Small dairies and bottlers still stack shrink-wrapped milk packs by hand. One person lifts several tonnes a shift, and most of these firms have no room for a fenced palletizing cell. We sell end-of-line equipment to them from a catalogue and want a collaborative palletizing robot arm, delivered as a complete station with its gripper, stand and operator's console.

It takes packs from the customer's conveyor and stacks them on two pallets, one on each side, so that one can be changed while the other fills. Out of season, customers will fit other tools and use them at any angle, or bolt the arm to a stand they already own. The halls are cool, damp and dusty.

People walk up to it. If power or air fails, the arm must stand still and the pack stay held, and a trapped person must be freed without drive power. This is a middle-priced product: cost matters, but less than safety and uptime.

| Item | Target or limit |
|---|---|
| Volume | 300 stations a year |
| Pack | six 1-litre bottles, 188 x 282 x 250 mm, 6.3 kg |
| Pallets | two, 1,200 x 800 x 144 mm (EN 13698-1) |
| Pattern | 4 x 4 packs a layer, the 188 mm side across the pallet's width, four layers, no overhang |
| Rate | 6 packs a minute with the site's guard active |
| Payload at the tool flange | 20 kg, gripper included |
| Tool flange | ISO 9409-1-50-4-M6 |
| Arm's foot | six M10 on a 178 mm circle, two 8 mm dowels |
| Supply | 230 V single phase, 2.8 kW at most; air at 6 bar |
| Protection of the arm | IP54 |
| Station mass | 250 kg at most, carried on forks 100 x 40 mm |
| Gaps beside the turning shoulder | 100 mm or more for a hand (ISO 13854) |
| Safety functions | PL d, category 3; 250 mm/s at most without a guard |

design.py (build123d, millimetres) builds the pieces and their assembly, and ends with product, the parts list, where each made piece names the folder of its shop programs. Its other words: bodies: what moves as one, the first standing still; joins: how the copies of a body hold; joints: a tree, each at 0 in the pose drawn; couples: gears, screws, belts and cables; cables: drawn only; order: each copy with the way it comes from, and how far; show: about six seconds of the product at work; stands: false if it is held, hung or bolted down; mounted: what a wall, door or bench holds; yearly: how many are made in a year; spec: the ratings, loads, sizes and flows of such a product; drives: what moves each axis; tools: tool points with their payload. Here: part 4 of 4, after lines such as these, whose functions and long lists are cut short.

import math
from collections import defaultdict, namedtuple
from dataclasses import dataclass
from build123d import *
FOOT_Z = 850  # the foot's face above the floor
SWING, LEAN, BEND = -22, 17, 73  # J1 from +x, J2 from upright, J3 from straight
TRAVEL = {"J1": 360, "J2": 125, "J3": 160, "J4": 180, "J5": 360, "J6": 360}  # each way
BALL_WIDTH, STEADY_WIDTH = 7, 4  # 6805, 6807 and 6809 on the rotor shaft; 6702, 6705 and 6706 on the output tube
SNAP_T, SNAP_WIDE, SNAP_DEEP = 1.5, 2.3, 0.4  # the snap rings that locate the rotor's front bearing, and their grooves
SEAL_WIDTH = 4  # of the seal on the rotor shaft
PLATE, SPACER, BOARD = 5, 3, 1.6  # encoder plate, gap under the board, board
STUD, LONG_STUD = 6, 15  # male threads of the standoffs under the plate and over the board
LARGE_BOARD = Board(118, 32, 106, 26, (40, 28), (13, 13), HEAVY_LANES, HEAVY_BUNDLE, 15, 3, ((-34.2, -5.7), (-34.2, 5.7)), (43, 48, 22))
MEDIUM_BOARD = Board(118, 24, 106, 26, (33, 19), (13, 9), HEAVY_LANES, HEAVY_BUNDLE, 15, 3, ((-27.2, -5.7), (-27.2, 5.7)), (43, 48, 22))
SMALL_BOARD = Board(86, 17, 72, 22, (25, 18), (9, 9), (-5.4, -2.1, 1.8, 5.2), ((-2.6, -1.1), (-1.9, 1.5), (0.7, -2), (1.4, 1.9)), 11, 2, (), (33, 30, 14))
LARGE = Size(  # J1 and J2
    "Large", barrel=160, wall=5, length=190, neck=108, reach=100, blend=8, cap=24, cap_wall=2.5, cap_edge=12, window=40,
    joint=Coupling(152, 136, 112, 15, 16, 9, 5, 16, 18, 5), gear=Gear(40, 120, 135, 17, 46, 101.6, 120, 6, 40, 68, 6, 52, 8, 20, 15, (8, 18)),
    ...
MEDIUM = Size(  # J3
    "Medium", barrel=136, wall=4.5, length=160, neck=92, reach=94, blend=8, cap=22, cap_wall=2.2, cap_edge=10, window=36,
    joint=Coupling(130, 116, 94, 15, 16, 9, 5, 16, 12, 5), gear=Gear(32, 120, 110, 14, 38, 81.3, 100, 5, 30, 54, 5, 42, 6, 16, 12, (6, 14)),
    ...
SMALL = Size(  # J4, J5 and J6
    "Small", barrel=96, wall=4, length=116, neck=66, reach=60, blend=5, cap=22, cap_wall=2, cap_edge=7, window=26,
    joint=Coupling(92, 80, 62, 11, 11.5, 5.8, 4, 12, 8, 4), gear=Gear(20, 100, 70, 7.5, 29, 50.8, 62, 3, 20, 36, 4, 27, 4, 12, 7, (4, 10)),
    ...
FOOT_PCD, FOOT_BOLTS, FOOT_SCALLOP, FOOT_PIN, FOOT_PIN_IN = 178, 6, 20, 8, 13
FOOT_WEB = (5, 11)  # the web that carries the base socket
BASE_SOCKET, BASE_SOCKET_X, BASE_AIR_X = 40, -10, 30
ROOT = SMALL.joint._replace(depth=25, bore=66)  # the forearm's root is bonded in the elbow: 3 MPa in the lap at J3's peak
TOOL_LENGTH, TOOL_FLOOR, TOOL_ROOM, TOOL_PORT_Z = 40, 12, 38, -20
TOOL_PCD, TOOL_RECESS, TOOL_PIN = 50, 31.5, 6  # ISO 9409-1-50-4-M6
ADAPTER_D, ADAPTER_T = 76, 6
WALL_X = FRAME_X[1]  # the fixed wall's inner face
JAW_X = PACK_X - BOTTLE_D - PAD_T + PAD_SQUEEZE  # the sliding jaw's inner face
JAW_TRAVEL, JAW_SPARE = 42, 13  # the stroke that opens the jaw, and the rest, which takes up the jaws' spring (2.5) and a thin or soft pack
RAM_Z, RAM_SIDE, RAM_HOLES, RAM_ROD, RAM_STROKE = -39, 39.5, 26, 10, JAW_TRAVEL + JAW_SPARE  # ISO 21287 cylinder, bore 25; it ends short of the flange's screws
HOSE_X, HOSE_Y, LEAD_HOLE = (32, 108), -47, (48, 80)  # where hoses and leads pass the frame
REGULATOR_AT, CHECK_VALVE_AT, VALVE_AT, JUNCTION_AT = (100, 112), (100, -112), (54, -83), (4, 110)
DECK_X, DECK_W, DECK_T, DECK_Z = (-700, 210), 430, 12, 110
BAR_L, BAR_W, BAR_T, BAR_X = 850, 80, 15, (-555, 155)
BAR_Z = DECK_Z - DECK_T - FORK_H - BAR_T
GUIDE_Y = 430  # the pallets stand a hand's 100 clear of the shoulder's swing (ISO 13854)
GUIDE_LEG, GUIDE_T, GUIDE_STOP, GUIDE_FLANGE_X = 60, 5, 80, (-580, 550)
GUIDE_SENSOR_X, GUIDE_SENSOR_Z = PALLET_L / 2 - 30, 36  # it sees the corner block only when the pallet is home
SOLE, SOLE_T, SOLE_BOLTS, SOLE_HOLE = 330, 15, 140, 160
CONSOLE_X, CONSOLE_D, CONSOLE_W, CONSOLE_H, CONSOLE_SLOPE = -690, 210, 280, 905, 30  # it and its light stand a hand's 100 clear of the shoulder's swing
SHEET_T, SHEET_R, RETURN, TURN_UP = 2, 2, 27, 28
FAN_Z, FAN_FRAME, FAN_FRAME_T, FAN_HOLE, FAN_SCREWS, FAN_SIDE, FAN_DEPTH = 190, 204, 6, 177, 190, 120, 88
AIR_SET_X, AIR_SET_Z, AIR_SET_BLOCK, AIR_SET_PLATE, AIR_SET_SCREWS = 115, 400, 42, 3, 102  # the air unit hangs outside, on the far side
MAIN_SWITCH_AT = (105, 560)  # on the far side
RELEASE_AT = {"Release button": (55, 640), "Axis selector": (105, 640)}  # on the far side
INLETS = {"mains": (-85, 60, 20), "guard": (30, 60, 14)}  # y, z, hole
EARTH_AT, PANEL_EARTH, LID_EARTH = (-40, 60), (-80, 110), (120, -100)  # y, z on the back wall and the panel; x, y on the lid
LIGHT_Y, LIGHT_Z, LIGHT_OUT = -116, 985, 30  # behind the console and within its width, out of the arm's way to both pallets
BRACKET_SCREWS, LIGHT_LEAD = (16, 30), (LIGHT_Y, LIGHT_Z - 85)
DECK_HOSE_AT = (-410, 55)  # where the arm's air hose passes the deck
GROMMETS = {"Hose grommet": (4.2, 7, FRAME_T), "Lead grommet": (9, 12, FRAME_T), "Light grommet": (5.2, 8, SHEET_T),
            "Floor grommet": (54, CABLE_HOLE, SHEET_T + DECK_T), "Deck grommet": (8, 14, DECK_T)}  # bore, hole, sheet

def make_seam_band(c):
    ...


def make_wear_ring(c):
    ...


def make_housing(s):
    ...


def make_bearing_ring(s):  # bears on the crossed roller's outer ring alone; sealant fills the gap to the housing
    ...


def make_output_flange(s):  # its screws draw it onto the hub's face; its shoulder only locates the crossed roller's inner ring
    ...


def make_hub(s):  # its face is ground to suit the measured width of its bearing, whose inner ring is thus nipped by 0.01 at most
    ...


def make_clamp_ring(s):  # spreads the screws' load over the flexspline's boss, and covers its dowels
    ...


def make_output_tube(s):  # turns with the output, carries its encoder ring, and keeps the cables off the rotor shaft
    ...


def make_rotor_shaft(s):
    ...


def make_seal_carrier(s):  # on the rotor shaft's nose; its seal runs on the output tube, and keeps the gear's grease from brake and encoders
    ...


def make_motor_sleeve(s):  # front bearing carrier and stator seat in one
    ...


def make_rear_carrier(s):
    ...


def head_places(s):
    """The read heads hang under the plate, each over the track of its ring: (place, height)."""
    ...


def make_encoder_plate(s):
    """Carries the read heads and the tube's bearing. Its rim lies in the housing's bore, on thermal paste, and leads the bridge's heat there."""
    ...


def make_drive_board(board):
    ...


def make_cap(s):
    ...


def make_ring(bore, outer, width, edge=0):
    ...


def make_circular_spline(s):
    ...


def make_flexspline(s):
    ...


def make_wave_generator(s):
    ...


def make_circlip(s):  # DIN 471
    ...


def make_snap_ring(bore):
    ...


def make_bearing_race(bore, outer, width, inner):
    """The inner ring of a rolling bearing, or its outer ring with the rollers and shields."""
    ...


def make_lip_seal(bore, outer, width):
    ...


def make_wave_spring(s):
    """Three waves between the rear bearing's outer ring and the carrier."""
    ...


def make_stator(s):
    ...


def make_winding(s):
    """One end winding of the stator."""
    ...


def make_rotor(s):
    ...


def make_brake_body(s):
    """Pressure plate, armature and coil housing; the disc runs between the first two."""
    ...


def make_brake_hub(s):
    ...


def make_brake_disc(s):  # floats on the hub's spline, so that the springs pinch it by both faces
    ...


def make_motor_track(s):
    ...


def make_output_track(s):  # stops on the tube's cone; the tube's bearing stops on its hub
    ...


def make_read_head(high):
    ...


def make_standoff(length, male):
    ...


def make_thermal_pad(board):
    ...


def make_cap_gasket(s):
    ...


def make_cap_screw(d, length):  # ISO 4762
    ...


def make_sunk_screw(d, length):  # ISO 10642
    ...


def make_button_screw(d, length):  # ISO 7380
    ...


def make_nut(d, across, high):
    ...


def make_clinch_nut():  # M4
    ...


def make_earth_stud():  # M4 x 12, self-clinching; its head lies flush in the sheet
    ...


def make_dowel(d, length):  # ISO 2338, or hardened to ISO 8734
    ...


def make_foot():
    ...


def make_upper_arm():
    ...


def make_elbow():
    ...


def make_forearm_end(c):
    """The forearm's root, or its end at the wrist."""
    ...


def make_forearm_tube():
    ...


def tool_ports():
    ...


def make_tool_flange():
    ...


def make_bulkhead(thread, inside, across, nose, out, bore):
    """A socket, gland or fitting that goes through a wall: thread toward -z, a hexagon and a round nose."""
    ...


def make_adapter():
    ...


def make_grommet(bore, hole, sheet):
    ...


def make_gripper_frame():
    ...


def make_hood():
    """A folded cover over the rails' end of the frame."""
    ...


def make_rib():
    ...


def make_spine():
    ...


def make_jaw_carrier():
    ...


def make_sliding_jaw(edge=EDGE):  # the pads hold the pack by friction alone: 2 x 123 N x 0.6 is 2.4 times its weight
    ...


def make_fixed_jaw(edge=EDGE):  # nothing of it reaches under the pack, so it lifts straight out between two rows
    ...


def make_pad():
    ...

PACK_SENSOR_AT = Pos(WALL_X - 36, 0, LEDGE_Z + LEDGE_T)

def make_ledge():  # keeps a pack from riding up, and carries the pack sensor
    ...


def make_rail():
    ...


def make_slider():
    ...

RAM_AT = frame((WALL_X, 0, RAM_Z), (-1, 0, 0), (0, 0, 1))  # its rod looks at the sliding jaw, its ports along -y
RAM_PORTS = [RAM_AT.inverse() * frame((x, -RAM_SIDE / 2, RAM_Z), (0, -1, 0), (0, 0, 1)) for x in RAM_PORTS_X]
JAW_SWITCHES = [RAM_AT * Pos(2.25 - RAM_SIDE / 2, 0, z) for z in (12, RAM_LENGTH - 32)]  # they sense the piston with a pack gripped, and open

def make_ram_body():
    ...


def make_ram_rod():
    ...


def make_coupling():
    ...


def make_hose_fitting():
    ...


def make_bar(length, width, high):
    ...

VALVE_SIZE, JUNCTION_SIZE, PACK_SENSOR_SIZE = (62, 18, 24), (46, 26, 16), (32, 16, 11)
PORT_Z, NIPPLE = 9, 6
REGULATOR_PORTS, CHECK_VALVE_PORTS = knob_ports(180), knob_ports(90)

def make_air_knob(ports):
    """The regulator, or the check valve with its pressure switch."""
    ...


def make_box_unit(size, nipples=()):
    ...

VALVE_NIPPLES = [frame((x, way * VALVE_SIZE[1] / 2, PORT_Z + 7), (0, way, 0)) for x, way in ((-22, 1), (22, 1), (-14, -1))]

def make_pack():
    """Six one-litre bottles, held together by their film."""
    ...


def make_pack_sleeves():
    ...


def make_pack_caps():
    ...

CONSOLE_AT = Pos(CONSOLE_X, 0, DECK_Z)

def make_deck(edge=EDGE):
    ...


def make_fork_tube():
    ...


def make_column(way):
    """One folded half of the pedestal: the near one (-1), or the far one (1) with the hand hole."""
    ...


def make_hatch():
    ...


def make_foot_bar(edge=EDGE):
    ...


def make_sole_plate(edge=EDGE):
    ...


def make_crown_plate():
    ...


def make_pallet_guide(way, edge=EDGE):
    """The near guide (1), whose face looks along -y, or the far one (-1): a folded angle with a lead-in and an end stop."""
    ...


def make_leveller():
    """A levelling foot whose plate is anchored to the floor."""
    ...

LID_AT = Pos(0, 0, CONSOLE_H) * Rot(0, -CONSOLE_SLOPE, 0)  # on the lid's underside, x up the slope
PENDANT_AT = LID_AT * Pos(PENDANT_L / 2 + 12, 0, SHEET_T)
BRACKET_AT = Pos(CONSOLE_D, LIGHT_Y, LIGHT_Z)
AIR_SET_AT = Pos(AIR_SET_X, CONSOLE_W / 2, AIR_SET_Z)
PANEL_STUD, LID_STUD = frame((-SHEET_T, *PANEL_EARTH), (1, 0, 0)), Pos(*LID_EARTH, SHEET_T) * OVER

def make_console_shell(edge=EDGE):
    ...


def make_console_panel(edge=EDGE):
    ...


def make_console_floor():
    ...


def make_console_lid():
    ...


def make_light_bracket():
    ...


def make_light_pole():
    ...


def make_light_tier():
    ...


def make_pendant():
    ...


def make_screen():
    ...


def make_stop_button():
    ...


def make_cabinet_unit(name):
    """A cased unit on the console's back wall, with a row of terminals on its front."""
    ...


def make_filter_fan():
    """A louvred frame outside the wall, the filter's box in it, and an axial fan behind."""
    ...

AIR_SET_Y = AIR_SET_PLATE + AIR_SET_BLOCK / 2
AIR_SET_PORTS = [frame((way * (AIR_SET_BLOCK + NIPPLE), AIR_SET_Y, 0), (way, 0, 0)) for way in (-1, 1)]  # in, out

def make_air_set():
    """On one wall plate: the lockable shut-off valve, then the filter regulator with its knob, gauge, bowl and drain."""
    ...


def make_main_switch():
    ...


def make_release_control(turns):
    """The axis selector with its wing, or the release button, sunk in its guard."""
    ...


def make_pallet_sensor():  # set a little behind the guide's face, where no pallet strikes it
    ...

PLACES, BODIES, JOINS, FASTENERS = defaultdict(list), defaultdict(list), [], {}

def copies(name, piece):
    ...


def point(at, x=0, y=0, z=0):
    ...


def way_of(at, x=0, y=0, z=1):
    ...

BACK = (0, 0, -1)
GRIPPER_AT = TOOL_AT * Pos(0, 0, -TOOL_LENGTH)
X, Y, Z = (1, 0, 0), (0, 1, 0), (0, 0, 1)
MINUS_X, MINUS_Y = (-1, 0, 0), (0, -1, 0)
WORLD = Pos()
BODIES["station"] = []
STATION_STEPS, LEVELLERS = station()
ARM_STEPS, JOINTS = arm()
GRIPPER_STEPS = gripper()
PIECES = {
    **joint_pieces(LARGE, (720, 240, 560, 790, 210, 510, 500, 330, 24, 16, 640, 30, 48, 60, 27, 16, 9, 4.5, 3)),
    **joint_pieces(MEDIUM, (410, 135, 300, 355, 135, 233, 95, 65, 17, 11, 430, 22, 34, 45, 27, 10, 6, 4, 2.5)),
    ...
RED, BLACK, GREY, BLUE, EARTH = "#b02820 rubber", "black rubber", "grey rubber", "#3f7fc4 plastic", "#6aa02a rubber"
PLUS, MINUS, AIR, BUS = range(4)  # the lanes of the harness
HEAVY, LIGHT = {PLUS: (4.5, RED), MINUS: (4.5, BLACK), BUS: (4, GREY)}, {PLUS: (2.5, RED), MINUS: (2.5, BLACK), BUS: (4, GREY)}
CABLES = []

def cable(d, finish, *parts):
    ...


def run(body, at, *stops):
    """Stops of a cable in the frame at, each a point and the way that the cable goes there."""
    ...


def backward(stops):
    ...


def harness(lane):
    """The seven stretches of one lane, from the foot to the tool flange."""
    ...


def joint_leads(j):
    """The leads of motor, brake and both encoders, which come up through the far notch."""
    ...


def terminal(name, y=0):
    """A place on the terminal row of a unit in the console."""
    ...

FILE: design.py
def console_wiring():
    here, floor = lambda *stops: run("station", CONSOLE_AT, *stops), lambda *stops: run("station", WORLD, *stops)
    wall, middle, under = CONSOLE_D - SHEET_T, CONSOLE_D / 2, BAR_Z + BAR_T + 12
    (mains_y, mains_z, _), (guard_y, guard_z, _) = INLETS.values()

    def link(d, finish, start, end, x):
        """From one terminal out to the wiring plane at x, along it, and in to another."""
        way = math.copysign(1, end[2] - start[2])
        cable(d, finish, here((start, MINUS_X), ((x, start[1], start[2] + way * 28), (0, 0, way)), ((x, end[1], end[2] - way * 28), (0, 0, way)), (end, X)))

    def downward(start, x, y):
        """From a terminal down through the floor's hole."""
        return here((start, MINUS_X), ((x, start[1], start[2] - 45), BACK), ((x, y, 130), BACK), ((middle, y, 0), BACK))

    def up_the_pedestal(y, x, z):
        return floor(((CONSOLE_X + middle + 60, y, under), X), ((-70, y, under), X), ((x, y / 2, DECK_Z + 20), Z), ((x, 0, FOOT_Z - 150), Z), ((x, 0, z), Z))

    def over_the_deck(d, y):
        return floor(((DECK_X[1] + 160, y, d / 2), MINUS_X), ((DECK_X[1], y, DECK_Z + d / 2 + 2), MINUS_X), ((-SOLE / 2 - 30, y, DECK_Z + d / 2), MINUS_X))

    cable(9, BLACK, over_the_deck(9, -190), here(((CONSOLE_D + 30, mains_y, mains_z), MINUS_X), ((wall - 7, mains_y, mains_z), MINUS_X)))  # mains cord
    switch_x, switch_z, switch_y = *MAIN_SWITCH_AT, CONSOLE_W / 2 - 40
    for colour, k in (("#6b4226 rubber", 1), (BLUE, -1)):  # live and neutral
        cable(3, colour, here(((wall - 7, mains_y + 2 * k, mains_z), MINUS_X), ((40, mains_y + 2 * k, mains_z + 50), Z), ((40, 55 + 2 * k, switch_z - 60), Z),
                              ((switch_x - 5, switch_y - 25, switch_z + 4 * k), (1, 1, 0)), ((switch_x - 5, switch_y, switch_z + 4 * k), Y)))
        supply = terminal("Power supply", 46 + 4 * k)
        cable(3, colour, here(((switch_x + 5, switch_y, switch_z + 4 * k), MINUS_Y), ((switch_x + 5, switch_y - 25, switch_z + 30 + 4 * k), Z),
                              ((88, supply[1], supply[2] - 30), Z), (supply, X)))
    earth, supply = (wall - 10, *EARTH_AT), terminal("Power supply", -50)
    cable(3, EARTH, here(((wall - 7, mains_y, mains_z - 3), MINUS_X), ((wall - 32, (mains_y + EARTH_AT[0]) / 2, mains_z - 3), Y), (earth, X)))
    cable(3, EARTH, here((earth, (-1, 0, 0.3)), ((88, supply[1], 125), Z), ((88, supply[1], supply[2] - 28), Z), (supply, X)))
    on_stud = lambda at: backward(run("station", CONSOLE_AT * at, ((0, 0, 12), Z)))
    cable(3, EARTH, here((earth, (-1, 0, -0.2)), ((90, -110, 50), MINUS_X), ((50, -100, 85), Z)), on_stud(PANEL_STUD))
    cable(3, EARTH, here((earth, (-1, 0, 0.1)), ((105, -122, 115), Z), ((115, -122, 860), Z)), on_stud(LID_AT * LID_STUD))
    for colour, y in ((RED, 0), (BLACK, 8)):  # 48 V to the contactors, and from behind them to the braking clamp
        link(6, colour, terminal("Power supply", y - 35), terminal("Safety unit", y - 37), 76)
        link(6, colour, terminal("Safety unit", y - 21), terminal("Braking clamp", y - 4), 70)
    start, end = terminal("Safety unit", 38), terminal("Release unit", -26)  # 24 V, both CAN pairs and the safe line
    cable(6, GREY, here((start, MINUS_X), ((start[0] - 25, (start[1] + end[1]) / 2, end[2]), Y), ((start[0], *end[1:]), X), (end, X)))
    for (x, z), y in zip(RELEASE_AT.values(), (10, 25)):
        end = terminal("Release unit", y)
        cable(4, GREY, here(((x, CONSOLE_W / 2 - 36, z), MINUS_Y), ((x - 10, end[1], z - 35), BACK), ((92, end[1], end[2] + 35), BACK), (end, X)))
    end = terminal("Safety unit", 16)
    cable(5, GREY, here(((wall - 7, guard_y, guard_z), MINUS_X), ((66, 40, 150), Z), ((66, end[1], end[2] - 40), Z), (end, X)))  # guard
    link(5, GREY, terminal("Power supply", 10), terminal("Controller", -5), 88)  # 24 V
    link(5, GREY, terminal("Controller", 10), terminal("Safety unit", 23), 84)  # 24 V, bus and stop signals
    link(3, GREY, (CONSOLE_D - FAN_DEPTH, FAN_SIDE / 2 - 10, FAN_Z + FAN_SIDE / 2 - 10), terminal("Controller", 45), 100)  # fan
    plug = FOOT_Z + FOOT_WEB[0] - 62
    cable(12, BLACK, downward(terminal("Safety unit", 2), 58, 0), up_the_pedestal(0, BASE_SOCKET_X, plug))  # trunk cable
    cable(6, GREY, downward(terminal("Release unit", -8), 92, 13), up_the_pedestal(13, BASE_SOCKET_X + 13, plug))  # bus cable
    inlet, outlet = (run("station", CONSOLE_AT * AIR_SET_AT * port, ((0, 0, 0), Z)) for port in AIR_SET_PORTS)
    (x, y), riser, aside = DECK_HOSE_AT, AIR_SET_X - 2 * AIR_SET_BLOCK, CONSOLE_W / 2 + AIR_SET_Y
    cable(6, BLUE, over_the_deck(6, 190), here(((riser + 50, aside, 3), MINUS_X), ((riser, aside, 53), Z), ((riser, aside, AIR_SET_Z - 36), Z)), backward(inlet))  # the site's air line
    cable(4, BLUE, outlet, here(((CONSOLE_D, aside, AIR_SET_Z - 45), BACK)),
          floor(((x, y, DECK_Z + 25), BACK), ((x, y, DECK_Z - DECK_T - 8), BACK), ((x + 40, y, under), X)), up_the_pedestal(24, BASE_AIR_X, FOOT_Z + FOOT_WEB[0] - 12)[1:])
    cable(4, BLUE, *harness(AIR))
    for way in (-1, 1):  # pallet sensors
        x, low, flange = BAR_X[1] - BAR_W / 2 - 6, BAR_Z + 8, BAR_Z + BAR_T + GUIDE_T + 3
        along, z = way * (GUIDE_Y - 17), BAR_Z + BAR_T + GUIDE_SENSOR_Z
        cable(4, GREY, downward(terminal("Controller", way * 30), 98, way * 22),
              floor(((CONSOLE_X + middle + 60, way * 30, under), X), ((x - 50, way * 30, low), X), ((x, way * 80, low), (0, way, 0)), ((x, way * (GUIDE_Y - 115), low), (0, way, 0)),
                    ((x, way * (GUIDE_Y - 60), flange), (0, way, 0)), ((x + 46, along, flange), X), ((GUIDE_SENSOR_X - 110, along, flange), X),
                    ((GUIDE_SENSOR_X - 20, way * (GUIDE_Y - 60), z), X), ((GUIDE_SENSOR_X, way * (GUIDE_Y - 38), z), (0, way, 0))))
    for d, end, y in ((6, terminal("Controller", 60), 5), (4, terminal("Safety unit", 30), -5)):  # pendant, and its stop button
        cable(d, BLACK, run("station", CONSOLE_AT * PENDANT_AT, ((0, y, 0), BACK)),
              here(((112, y, 945), BACK), ((82, end[1], 850), BACK), ((82, end[1], end[2] + 28), BACK), (end, X)))
    lamp, end, (y, z) = point(BRACKET_AT, LIGHT_OUT, 0, -12), terminal("Controller", -60), LIGHT_LEAD
    cable(5, "#e4e4e4 rubber", here((lamp, BACK), ((lamp[0], y, z + 24), BACK), ((CONSOLE_D + 6, y, z), MINUS_X), ((CONSOLE_D - 10, y, z), MINUS_X), ((130, y + 6, z), MINUS_X),
                        ((96, y + 6, z - 35), BACK), ((96, end[1], end[2] + 30), BACK), (end, X)))


def gripper_wiring():
    here, top = lambda *stops: run("tool", GRIPPER_AT, *stops), -ADAPTER_T
    out_of = lambda at, z=NIPPLE: run("tool", GRIPPER_AT * at, ((0, 0, z), Z))
    into = lambda at, z=NIPPLE: backward(out_of(at, z))
    socket, fitting = [Pos(0, 0, TOOL_LENGTH) * p for p in tool_ports()]
    regulator, check, valve = [[Pos(*at, top) * p for p in ports] for at, ports in ((REGULATOR_AT, REGULATOR_PORTS), (CHECK_VALVE_AT, CHECK_VALVE_PORTS), (VALVE_AT, VALVE_NIPPLES))]
    cable(4, BLUE, out_of(fitting, 12), here(((64, 52, 17), (0, 1, -0.2)), ((62, 94, 6), (0, 1, -0.2))), into(regulator[0]))
    cable(4, BLUE, out_of(regulator[1]), into(check[0]))
    cable(4, BLUE, out_of(check[1]), here(((VALVE_AT[0] + 3, -113, 7), MINUS_X)), into(valve[2]))
    for port, x, nipple, over in zip(RAM_PORTS, HOSE_X, valve, ([], [((90, HOSE_Y, 13), MINUS_X)])):
        cable(4, BLUE, out_of(RAM_AT * port, 13), here(((x, HOSE_Y, RAM_Z + 14), Z), ((x, HOSE_Y, top), Z), *over), into(nipple))
    (box_x, box_y), (long, wide, high), (hole_x, hole_y) = JUNCTION_AT, JUNCTION_SIZE, LEAD_HOLE
    cable(4.5, BLACK, out_of(socket, 14), here(((box_x, box_y - wide / 2, top + high / 2 + 2), Y)))
    sources = [(tuple((p * Pos(-2.25, 0, 12)).position), BACK) for p in JAW_SWITCHES]
    for k, (start, way) in zip((1, -1), sources):
        cable(2.5, GREY, here((start, way), ((start[0], 12, start[2] - 12), Y), ((hole_x, hole_y + 3 * k, -40), Z), ((hole_x, hole_y + 3 * k, top), Z),
                              ((box_x + long / 2, box_y + 6 * k, top + 11), MINUS_X)))
    eye = (PACK_SENSOR_AT * Pos(0, 0, PACK_SENSOR_SIZE[2])).position
    cable(2.5, GREY, here((tuple(eye), Z), ((WALL_X - 8, 40, -100), Z), ((hole_x + 3, hole_y, -40), Z), ((hole_x + 3, hole_y, top), Z), ((box_x + long / 2, box_y, top + 11), MINUS_X)))
    coil, switch = (VALVE_AT[0] - VALVE_SIZE[0] / 2, VALVE_AT[1], top + 6), (CHECK_VALVE_AT[0] - 8, CHECK_VALVE_AT[1] - 14, top + 6)
    for lead, x, k in (([(coil, MINUS_X)], -50, -1), ([(switch, (-1, -0.4, 0)), ((30, -126, top + 1.5), MINUS_X)], -54, 1)):
        cable(2.5, GREY, here(*lead, ((x, -20, top + 1.5), Y), ((x, 55, top + 1.5), Y), ((box_x - long / 2, box_y + 5 * k, top + 6), X)))


for lane in (PLUS, MINUS, BUS):
    for k, stretch in enumerate(harness(lane)[:7 if lane == BUS else 6]):
        cable(*(HEAVY if k < 3 else LIGHT)[lane], stretch)
for j in JOINTS.values():
    joint_leads(j)
console_wiring()
gripper_wiring()

# The ranges are those of the bare arm; within them the controller keeps the gripper off arm, pedestal and base.
DRAWN = {"J1": SWING, "J2": LEAN, "J3": BEND, "J4": 0, "J5": 90, "J6": -SWING}
HINGES, COUPLES, DRIVES = [], [], []
for name, j in JOINTS.items():
    size, turns_case = j["size"], name in ("J1", "J2")  # the first two housings turn about their own outputs
    on, moves = (j["out body"], j["case body"]) if turns_case else (j["case body"], j["out body"])
    axis = {"at": point(j["case"]), "axis": way_of(j["case"])}
    HINGES += [{"name": name, "type": "hinge", "on": on, "moves": moves, **axis, "range": [-TRAVEL[name] - DRAWN[name], TRAVEL[name] - DRAWN[name]]},
               {"name": f"{name} rotor", "type": "hinge", "on": j["case body"], "moves": f"{name} rotor", **axis}]
    COUPLES.append({"follows": f"{name} rotor", "drive": name, "ratio": size.gear.ratio * (1 if turns_case else -1), "between": j["gear"], "unit": True})
    DRIVES.append({"joint": name, "by": j["motor"], "rated": size.rated, "peak": size.torque[1], "speed": size.speed, "brake": True})

if __name__ == "__main__":
    assembly = Compound(children=[
        *copies("Base deck", make_deck()),  # Base deck
        *copies("Foot bar", make_foot_bar()),  # Foot bar
        *copies("Fork tube", make_fork_tube()),  # Fork tube
        *copies("Sole plate", make_sole_plate()),  # Sole plate
        *copies("Pedestal column", make_column(-1)),  # Pedestal column
        *copies("Column back", make_column(1)),  # Column back
        *copies("Crown plate", make_crown_plate()),  # Crown plate
        *copies("Levelling foot", make_leveller()),  # Levelling foot
        *copies("Pallet sensor", make_pallet_sensor()),  # Pallet sensor
        *copies("Lock nut M16", make_nut(16, 24, 8)),  # Lock nut M16
        *copies("Hatch cover", make_hatch()),  # Hatch cover
        *copies("Pallet guide", make_pallet_guide(1)),  # Pallet guide
        *copies("Far pallet guide", make_pallet_guide(-1)),  # Far pallet guide
        *copies("Sensor nut", make_nut(18, 24, 4)),  # Sensor nut
        *copies("Floor grommet", make_grommet(*GROMMETS["Floor grommet"])),  # Floor grommet
        *copies("Deck grommet", make_grommet(*GROMMETS["Deck grommet"])),  # Deck grommet
        *copies("Console floor", make_console_floor()),  # Console floor
        *copies("Clinch nut", make_clinch_nut()),  # Clinch nut
        *copies("Console shell", make_console_shell()),  # Console shell
        *copies("Power supply", make_cabinet_unit("Power supply")),  # Power supply
        *copies("Air unit", make_air_set()),  # Air unit
        *copies("Controller", make_cabinet_unit("Controller")),  # Controller
        *copies("Safety unit", make_cabinet_unit("Safety unit")),  # Safety unit
        *copies("Braking clamp", make_cabinet_unit("Braking clamp")),  # Braking clamp
        *copies("Release unit", make_cabinet_unit("Release unit")),  # Release unit
        *copies("Mains gland", make_bulkhead(20, 9, 24, 21, 26, 10)),  # Mains gland
        *copies("Nut M20x1.5", make_nut(20, 24, 4)),  # Nut M20x1.5
        *copies("Filter fan", make_filter_fan()),  # Filter fan
        *copies("Guard socket", make_bulkhead(14, 9, 17, 14, 14, 8)),  # Guard socket
        *copies("Nut M14x1", make_nut(14, 17, 4)),  # Nut M14x1
        *copies("Main switch", make_main_switch()),  # Main switch
        *copies("Release button", make_release_control(False)),  # Release button
        *copies("Axis selector", make_release_control(True)),  # Axis selector
        *copies("Nut M22x1.5", make_nut(22, 27, 4)),  # Nut M22x1.5
        *copies("Earth nut", make_nut(5, 8, 4.7)),  # Earth nut
        *copies("Light grommet", make_grommet(*GROMMETS["Light grommet"])),  # Light grommet
        *copies("Stack light pole", make_light_pole()),  # Stack light pole
        *copies("Stack light green", make_light_tier()),  # Stack light green
        *copies("Stack light amber", make_light_tier()),  # Stack light amber
        *copies("Stack light red", make_light_tier()),  # Stack light red
        *copies("Pendant", make_pendant()),  # Pendant
        *copies("Pendant screen", make_screen()),  # Pendant screen
        *copies("Stop button", make_stop_button()),  # Stop button
        *copies("Console lid", make_console_lid()),  # Console lid
        *copies("Earth stud", make_earth_stud()),  # Earth stud
        *copies("Stud nut", make_nut(4, 7, 3.2)),  # Stud nut
        *copies("Light bracket", make_light_bracket()),  # Light bracket
        *copies("Console panel", make_console_panel()),  # Console panel
        *copies("Standoff M3x32", make_standoff(32, STUD)),  # Standoff M3x32
        *copies("Board spacer", make_ring(3.2, 6, SPACER)),  # Board spacer
        *copies("Board standoff M3x15", make_standoff(15, LONG_STUD)),  # Board standoff M3x15
        *copies("Sealing screw", make_cap_screw(3, 8)),  # Sealing screw
        *copies("Standoff M3x30", make_standoff(30, STUD)),  # Standoff M3x30
        *copies("Standoff M3x25", make_standoff(25, STUD)),  # Standoff M3x25
        *copies("Board standoff M3x8", make_standoff(8, LONG_STUD)),  # Board standoff M3x8
        *copies("Foot", make_foot()),  # Foot
        *copies("Air fitting", make_bulkhead(10, 9, 13, 9, 12, 4.2)),  # Air fitting
        *copies("Base socket", make_bulkhead(BASE_SOCKET, 12, 46, 42, 62, 16)),  # Base socket
        *copies("Base socket nut", make_nut(BASE_SOCKET, 46, 4)),  # Base socket nut
        *copies("Upper arm", make_upper_arm()),  # Upper arm
        *copies("Forearm root", make_forearm_end(ROOT)),  # Forearm root
        *copies("Forearm end", make_forearm_end(SMALL.joint)),  # Forearm end
        *copies("Forearm tube", make_forearm_tube()),  # Forearm tube
        *copies("Tool flange", make_tool_flange()),  # Tool flange
        *copies("Elbow", make_elbow()),  # Elbow
        *copies("Tool socket", make_bulkhead(10, 9, 13, 10, 14, 4.6)),  # Tool socket
        *copies("Tool adapter", make_adapter()),  # Tool adapter
        *copies("Guide rail", make_rail()),  # Guide rail
        *copies("Guide carriage", make_slider()),  # Guide carriage
        *copies("Regulator", make_air_knob(REGULATOR_PORTS)),  # Regulator
        *copies("Check valve", make_air_knob(CHECK_VALVE_PORTS)),  # Check valve
        *copies("Solenoid valve", make_box_unit(VALVE_SIZE, VALVE_NIPPLES)),  # Solenoid valve
        *copies("Junction box", make_box_unit(JUNCTION_SIZE)),  # Junction box
        *copies("Hose grommet", make_grommet(*GROMMETS["Hose grommet"])),  # Hose grommet
        *copies("Lead grommet", make_grommet(*GROMMETS["Lead grommet"])),  # Lead grommet
        *copies("Gripper frame", make_gripper_frame()),  # Gripper frame
        *copies("Gripper hood", make_hood()),  # Gripper hood
        *copies("Jaw rib", make_rib()),  # Jaw rib
        *copies("Cylinder body", make_ram_body()),  # Cylinder body
        *copies("Cylinder rod", make_ram_rod()),  # Cylinder rod
        *copies("Jaw switch", make_bar(4.5, 5.2, 24)),  # Jaw switch
        *copies("Floating coupling", make_coupling()),  # Floating coupling
        *copies("Hose fitting", make_hose_fitting()),  # Hose fitting
        *copies("Sliding jaw", make_sliding_jaw()),  # Sliding jaw
        *copies("Jaw pad", make_pad()),  # Jaw pad
        *copies("Jaw spine", make_spine()),  # Jaw spine
        *copies("Fixed jaw", make_fixed_jaw()),  # Fixed jaw
        *copies("Pack ledge", make_ledge()),  # Pack ledge
        *copies("Pack sensor", make_box_unit(PACK_SENSOR_SIZE)),  # Pack sensor
        *copies("Milk pack", make_pack()),  # Milk pack
        *copies("Pack sleeves", make_pack_sleeves()),  # Pack sleeves
        *copies("Pack caps", make_pack_caps()),  # Pack caps
        *copies("Jaw carrier", make_jaw_carrier()),  # Jaw carrier
        *copies("Large rotor shaft", make_rotor_shaft(LARGE)),  # Large rotor shaft
        *copies("Large rotor", make_rotor(LARGE)),  # Large rotor
        *copies("Large seal carrier", make_seal_carrier(LARGE)),  # Large seal carrier
        *copies("Large tube seal", make_lip_seal(LARGE.tube[0], *LARGE.tube_seal)),  # Large tube seal
        *copies("Large motor sleeve", make_motor_sleeve(LARGE)),  # Large motor sleeve
        *copies("Large shaft seal", make_lip_seal(LARGE.ball[1], LARGE.seal, SEAL_WIDTH)),  # Large shaft seal
        *copies("Large stator", make_stator(LARGE)),  # Large stator
        *copies("Large winding", make_winding(LARGE)),  # Large winding
        *copies("Large ball bearing outer", make_bearing_race(*LARGE.ball[1:], BALL_WIDTH, False)),  # Large ball bearing outer
        *copies("Large ball bearing inner", make_bearing_race(*LARGE.ball[1:], BALL_WIDTH, True)),  # Large ball bearing inner
        *copies("Large bore snap ring", make_snap_ring(LARGE.ball[2] + 2 * (SNAP_DEEP - SNAP_WIDE))),  # Large bore snap ring
        *copies("Large shaft snap ring", make_snap_ring(LARGE.ball[1] - 2 * SNAP_DEEP)),  # Large shaft snap ring
        *copies("Large wave spring", make_wave_spring(LARGE)),  # Large wave spring
        *copies("Large rear carrier", make_rear_carrier(LARGE)),  # Large rear carrier
        *copies("Large brake", make_brake_body(LARGE)),  # Large brake
        *copies("Large brake hub", make_brake_hub(LARGE)),  # Large brake hub
        *copies("Large brake disc", make_brake_disc(LARGE)),  # Large brake disc
        *copies("Large motor encoder ring", make_motor_track(LARGE)),  # Large motor encoder ring
        *copies("Large wave generator", make_wave_generator(LARGE)),  # Large wave generator
        *copies("Large circlip", make_circlip(LARGE)),  # Large circlip
        *copies("Large output hub", make_hub(LARGE)),  # Large output hub
        *copies("Large output tube", make_output_tube(LARGE)),  # Large output tube
        *copies("Large flexspline", make_flexspline(LARGE)),  # Large flexspline
        *copies("Large crossed roller outer", make_bearing_race(*LARGE.roller, False)),  # Large crossed roller outer
        *copies("Large crossed roller inner", make_bearing_race(*LARGE.roller, True)),  # Large crossed roller inner
        *copies("Large clamp ring", make_clamp_ring(LARGE)),  # Large clamp ring
        *copies("Large housing", make_housing(LARGE)),  # Large housing
        *copies("Large circular spline", make_circular_spline(LARGE)),  # Large circular spline
        *copies("Large bearing ring", make_bearing_ring(LARGE)),  # Large bearing ring
        *copies("Large output seal", make_lip_seal(*LARGE.lip_seal)),  # Large output seal
        *copies("Large output flange", make_output_flange(LARGE)),  # Large output flange
        *copies("Large output encoder ring", make_output_track(LARGE)),  # Large output encoder ring
        *copies("Large tube bearing outer", make_bearing_race(*LARGE.steady[1:], STEADY_WIDTH, False)),  # Large tube bearing outer
        *copies("Large tube bearing inner", make_bearing_race(*LARGE.steady[1:], STEADY_WIDTH, True)),  # Large tube bearing inner
        *copies("Large encoder plate", make_encoder_plate(LARGE)),  # Large encoder plate
        *copies("Large motor read head", make_read_head(head_places(LARGE)[0][1])),  # Large motor read head
        *copies("Large output read head", make_read_head(head_places(LARGE)[1][1])),  # Large output read head
        *copies("Large thermal pad", make_thermal_pad(LARGE_BOARD)),  # Large thermal pad
        *copies("Large drive board", make_drive_board(LARGE_BOARD)),  # Large drive board
        *copies("Large wear ring", make_wear_ring(LARGE.joint)),  # Large wear ring
        *copies("Large cap gasket", make_cap_gasket(LARGE)),  # Large cap gasket
        *copies("Large cap", make_cap(LARGE)),  # Large cap
        *copies("Large base band", make_seam_band(LARGE.joint)),  # Large base band
        *copies("Large seam band", make_seam_band(LARGE.joint)),  # Large seam band
        *copies("Large black band", make_seam_band(LARGE.joint)),  # Large black band
        *copies("Medium rotor shaft", make_rotor_shaft(MEDIUM)),  # Medium rotor shaft
        *copies("Medium rotor", make_rotor(MEDIUM)),  # Medium rotor
        *copies("Medium seal carrier", make_seal_carrier(MEDIUM)),  # Medium seal carrier
        *copies("Medium tube seal", make_lip_seal(MEDIUM.tube[0], *MEDIUM.tube_seal)),  # Medium tube seal
        *copies("Medium motor sleeve", make_motor_sleeve(MEDIUM)),  # Medium motor sleeve
        *copies("Medium shaft seal", make_lip_seal(MEDIUM.ball[1], MEDIUM.seal, SEAL_WIDTH)),  # Medium shaft seal
        *copies("Medium stator", make_stator(MEDIUM)),  # Medium stator
        *copies("Medium winding", make_winding(MEDIUM)),  # Medium winding
        *copies("Medium ball bearing outer", make_bearing_race(*MEDIUM.ball[1:], BALL_WIDTH, False)),  # Medium ball bearing outer
        *copies("Medium ball bearing inner", make_bearing_race(*MEDIUM.ball[1:], BALL_WIDTH, True)),  # Medium ball bearing inner
        *copies("Medium bore snap ring", make_snap_ring(MEDIUM.ball[2] + 2 * (SNAP_DEEP - SNAP_WIDE))),  # Medium bore snap ring
        *copies("Medium shaft snap ring", make_snap_ring(MEDIUM.ball[1] - 2 * SNAP_DEEP)),  # Medium shaft snap ring
        *copies("Medium wave spring", make_wave_spring(MEDIUM)),  # Medium wave spring
        *copies("Medium rear carrier", make_rear_carrier(MEDIUM)),  # Medium rear carrier
        *copies("Medium brake", make_brake_body(MEDIUM)),  # Medium brake
        *copies("Medium brake hub", make_brake_hub(MEDIUM)),  # Medium brake hub
        *copies("Medium brake disc", make_brake_disc(MEDIUM)),  # Medium brake disc
        *copies("Medium motor encoder ring", make_motor_track(MEDIUM)),  # Medium motor encoder ring
        *copies("Medium wave generator", make_wave_generator(MEDIUM)),  # Medium wave generator
        *copies("Medium circlip", make_circlip(MEDIUM)),  # Medium circlip
        *copies("Medium output hub", make_hub(MEDIUM)),  # Medium output hub
        *copies("Medium output tube", make_output_tube(MEDIUM)),  # Medium output tube
        *copies("Medium flexspline", make_flexspline(MEDIUM)),  # Medium flexspline
        *copies("Medium crossed roller outer", make_bearing_race(*MEDIUM.roller, False)),  # Medium crossed roller outer
        *copies("Medium crossed roller inner", make_bearing_race(*MEDIUM.roller, True)),  # Medium crossed roller inner
        *copies("Medium clamp ring", make_clamp_ring(MEDIUM)),  # Medium clamp ring
        *copies("Medium housing", make_housing(MEDIUM)),  # Medium housing
        *copies("Medium circular spline", make_circular_spline(MEDIUM)),  # Medium circular spline
        *copies("Medium bearing ring", make_bearing_ring(MEDIUM)),  # Medium bearing ring
        *copies("Medium output seal", make_lip_seal(*MEDIUM.lip_seal)),  # Medium output seal
        *copies("Medium output flange", make_output_flange(MEDIUM)),  # Medium output flange
        *copies("Medium output encoder ring", make_output_track(MEDIUM)),  # Medium output encoder ring
        *copies("Medium tube bearing outer", make_bearing_race(*MEDIUM.steady[1:], STEADY_WIDTH, False)),  # Medium tube bearing outer
        *copies("Medium tube bearing inner", make_bearing_race(*MEDIUM.steady[1:], STEADY_WIDTH, True)),  # Medium tube bearing inner
        *copies("Medium encoder plate", make_encoder_plate(MEDIUM)),  # Medium encoder plate
        *copies("Medium motor read head", make_read_head(head_places(MEDIUM)[0][1])),  # Medium motor read head
        *copies("Medium output read head", make_read_head(head_places(MEDIUM)[1][1])),  # Medium output read head
        *copies("Medium drive board", make_drive_board(MEDIUM_BOARD)),  # Medium drive board
        *copies("Medium wear ring", make_wear_ring(MEDIUM.joint)),  # Medium wear ring
        *copies("Medium cap gasket", make_cap_gasket(MEDIUM)),  # Medium cap gasket
        *copies("Medium cap", make_cap(MEDIUM)),  # Medium cap
        *copies("Medium black band", make_seam_band(MEDIUM.joint)),  # Medium black band
        *copies("Medium seam band", make_seam_band(MEDIUM.joint)),  # Medium seam band
        *copies("Small rotor shaft", make_rotor_shaft(SMALL)),  # Small rotor shaft
        *copies("Small rotor", make_rotor(SMALL)),  # Small rotor
        *copies("Small seal carrier", make_seal_carrier(SMALL)),  # Small seal carrier
        *copies("Small tube seal", make_lip_seal(SMALL.tube[0], *SMALL.tube_seal)),  # Small tube seal
        *copies("Small motor sleeve", make_motor_sleeve(SMALL)),  # Small motor sleeve
        *copies("Small shaft seal", make_lip_seal(SMALL.ball[1], SMALL.seal, SEAL_WIDTH)),  # Small shaft seal
        *copies("Small stator", make_stator(SMALL)),  # Small stator
        *copies("Small winding", make_winding(SMALL)),  # Small winding
        *copies("Small ball bearing outer", make_bearing_race(*SMALL.ball[1:], BALL_WIDTH, False)),  # Small ball bearing outer
        *copies("Small ball bearing inner", make_bearing_race(*SMALL.ball[1:], BALL_WIDTH, True)),  # Small ball bearing inner
        *copies("Small bore snap ring", make_snap_ring(SMALL.ball[2] + 2 * (SNAP_DEEP - SNAP_WIDE))),  # Small bore snap ring
        *copies("Small shaft snap ring", make_snap_ring(SMALL.ball[1] - 2 * SNAP_DEEP)),  # Small shaft snap ring
        *copies("Small wave spring", make_wave_spring(SMALL)),  # Small wave spring
        *copies("Small rear carrier", make_rear_carrier(SMALL)),  # Small rear carrier
        *copies("Small brake", make_brake_body(SMALL)),  # Small brake
        *copies("Small brake hub", make_brake_hub(SMALL)),  # Small brake hub
        *copies("Small brake disc", make_brake_disc(SMALL)),  # Small brake disc
        *copies("Small motor encoder ring", make_motor_track(SMALL)),  # Small motor encoder ring
        *copies("Small wave generator", make_wave_generator(SMALL)),  # Small wave generator
        *copies("Small circlip", make_circlip(SMALL)),  # Small circlip
        *copies("Small output hub", make_hub(SMALL)),  # Small output hub
        *copies("Small output tube", make_output_tube(SMALL)),  # Small output tube
        *copies("Small flexspline", make_flexspline(SMALL)),  # Small flexspline
        *copies("Small crossed roller outer", make_bearing_race(*SMALL.roller, False)),  # Small crossed roller outer
        *copies("Small crossed roller inner", make_bearing_race(*SMALL.roller, True)),  # Small crossed roller inner
        *copies("Small clamp ring", make_clamp_ring(SMALL)),  # Small clamp ring
        *copies("Small housing", make_housing(SMALL)),  # Small housing
        *copies("Small circular spline", make_circular_spline(SMALL)),  # Small circular spline
        *copies("Small bearing ring", make_bearing_ring(SMALL)),  # Small bearing ring
        *copies("Small output seal", make_lip_seal(*SMALL.lip_seal)),  # Small output seal
        *copies("Small output flange", make_output_flange(SMALL)),  # Small output flange
        *copies("Small output encoder ring", make_output_track(SMALL)),  # Small output encoder ring
        *copies("Small tube bearing outer", make_bearing_race(*SMALL.steady[1:], STEADY_WIDTH, False)),  # Small tube bearing outer
        *copies("Small tube bearing inner", make_bearing_race(*SMALL.steady[1:], STEADY_WIDTH, True)),  # Small tube bearing inner
        *copies("Small encoder plate", make_encoder_plate(SMALL)),  # Small encoder plate
        *copies("Small motor read head", make_read_head(head_places(SMALL)[0][1])),  # Small motor read head
        *copies("Small output read head", make_read_head(head_places(SMALL)[1][1])),  # Small output read head
        *copies("Small thermal pad", make_thermal_pad(SMALL_BOARD)),  # Small thermal pad
        *copies("Small drive board", make_drive_board(SMALL_BOARD)),  # Small drive board
        *copies("Small wear ring", make_wear_ring(SMALL.joint)),  # Small wear ring
        *copies("Small cap gasket", make_cap_gasket(SMALL)),  # Small cap gasket
        *copies("Small cap", make_cap(SMALL)),  # Small cap
        *copies("Small black band", make_seam_band(SMALL.joint)),  # Small black band
        *copies("Small seam band", make_seam_band(SMALL.joint)),  # Small seam band
        *copies("Button screw M4x10", make_button_screw(4, 10)),  # Button screw M4x10
        *copies("Button screw M4x12", make_button_screw(4, 12)),  # Button screw M4x12
        *copies("Button screw M4x8", make_button_screw(4, 8)),  # Button screw M4x8
        *copies("Button screw M5x8", make_button_screw(5, 8)),  # Button screw M5x8
        *copies("Cap screw M10x20", make_cap_screw(10, 20)),  # Cap screw M10x20
        *copies("Cap screw M10x25", make_cap_screw(10, 25)),  # Cap screw M10x25
        *copies("Cap screw M10x30", make_cap_screw(10, 30)),  # Cap screw M10x30
        *copies("Cap screw M3x10", make_cap_screw(3, 10)),  # Cap screw M3x10
        *copies("Cap screw M3x16", make_cap_screw(3, 16)),  # Cap screw M3x16
        *copies("Cap screw M3x20", make_cap_screw(3, 20)),  # Cap screw M3x20
        *copies("Cap screw M3x8", make_cap_screw(3, 8)),  # Cap screw M3x8
        *copies("Cap screw M4x12", make_cap_screw(4, 12)),  # Cap screw M4x12
        *copies("Cap screw M4x20", make_cap_screw(4, 20)),  # Cap screw M4x20
        *copies("Cap screw M4x25", make_cap_screw(4, 25)),  # Cap screw M4x25
        *copies("Cap screw M4x30", make_cap_screw(4, 30)),  # Cap screw M4x30
        *copies("Cap screw M5x12", make_cap_screw(5, 12)),  # Cap screw M5x12
        *copies("Cap screw M5x14", make_cap_screw(5, 14)),  # Cap screw M5x14
        *copies("Cap screw M5x20", make_cap_screw(5, 20)),  # Cap screw M5x20
        *copies("Cap screw M5x30", make_cap_screw(5, 30)),  # Cap screw M5x30
        *copies("Cap screw M5x45", make_cap_screw(5, 45)),  # Cap screw M5x45
        *copies("Cap screw M6x16", make_cap_screw(6, 16)),  # Cap screw M6x16
        *copies("Cap screw M6x20", make_cap_screw(6, 20)),  # Cap screw M6x20
        *copies("Cap screw M6x25", make_cap_screw(6, 25)),  # Cap screw M6x25
        *copies("Cap screw M6x40", make_cap_screw(6, 40)),  # Cap screw M6x40
        *copies("Cap screw M8x12", make_cap_screw(8, 12)),  # Cap screw M8x12
        *copies("Cap screw M8x20", make_cap_screw(8, 20)),  # Cap screw M8x20
        *copies("Dowel 4x8", make_dowel(4, 8)),  # Dowel 4x8
        *copies("Dowel 5x10", make_dowel(5, 10)),  # Dowel 5x10
        *copies("Dowel 6x16", make_dowel(6, 16)),  # Dowel 6x16
        *copies("Dowel 8x20", make_dowel(8, 20)),  # Dowel 8x20
        *copies("Hardened dowel 4x10", make_dowel(4, 10)),  # Hardened dowel 4x10
        *copies("Hardened dowel 6x14", make_dowel(6, 14)),  # Hardened dowel 6x14
        *copies("Hardened dowel 8x18", make_dowel(8, 18)),  # Hardened dowel 8x18
        *copies("Sunk screw M3x12", make_sunk_screw(3, 12)),  # Sunk screw M3x12
        *copies("Sunk screw M3x8", make_sunk_screw(3, 8)),  # Sunk screw M3x8
        *copies("Sunk screw M4x12", make_sunk_screw(4, 12)),  # Sunk screw M4x12
        *copies("Sunk screw M4x16", make_sunk_screw(4, 16)),  # Sunk screw M4x16
        *copies("Sunk screw M5x16", make_sunk_screw(5, 16)),  # Sunk screw M5x16
    ])

product = {
    "name": "Collaborative palletizing robot arm",
    "yearly": 300,
    "pieces": PIECES,
    "bodies": dict(BODIES),
    "joins": JOINS,
    "joints": [*HINGES, {"name": "jaw", "type": "slide", "on": "tool", "moves": "jaw", "at": point(GRIPPER_AT, JAW_X, 0, RAM_Z), "axis": way_of(GRIPPER_AT, *MINUS_X), "range": [0, JAW_TRAVEL]}],  # without a pack the jaw closes JAW_SPARE further
    "couples": COUPLES,
    "drives": [*DRIVES, {"joint": "jaw", "by": ["Cylinder body-1", "Cylinder rod-1"], "rated": 123, "peak": 144, "speed": 150, "brake": False}],  # 3 and 3.5 bar on the rod side
    "tools": [{"on": "Tool flange-1", "at": point(GRIPPER_AT), "payload_kg": 20}],  # gripper and pack count toward it
    "cables": CABLES,
    "order": STATION_STEPS + ARM_STEPS + GRIPPER_STEPS,
    # A layer is laid row by row, the rows 14 apart, with the fixed jaw toward the row that stands, so that the sliding jaw opens over the free side.
    # The far pallet is served with the arm swung over to its mirror image.
    "show": [{"move": {"J2": 10, "J3": 25, "J4": 35, "jaw": JAW_TRAVEL}, "seconds": 0.9},  # down to the conveyor
             {"move": {"jaw": 0}, "seconds": 0.4},  # grip
             {"move": {"J2": 0, "J3": 0, "J4": 0}, "seconds": 0.8},  # lift
             {"move": {"J1": -51.5, "J2": 12.5, "J3": -9.5, "J4": 3, "J5": 12, "J6": -38.5}, "seconds": 1.4},  # swing, bank and turn the pack
             {"move": {"J2": 22, "J3": 9.7, "J4": 31.7, "J5": 0}, "seconds": 0.9},  # set it down on the near pallet
             {"move": {"jaw": JAW_TRAVEL}, "seconds": 0.4},  # let go
             {"move": {"J2": 12.5, "J3": -9.5, "J4": 3}, "seconds": 0.6},
             {"move": {"J1": 0, "J2": 0, "J3": 0, "J4": 0, "J6": 0, "jaw": 0}, "seconds": 1.2}],
    "stands": False,
    "mounted": LEVELLERS,  # by an M12 floor anchor through each lug, which the site supplies
    "spec": {"grams": 210000,
             "ip": 54,  # of the arm; the vented console is IP20
             "volts": 230, "watts": 2800, "mates": [["Tool flange-1", f"PCD {TOOL_PCD}"], ["Foot-1", f"PCD {FOOT_PCD}"]]},
}
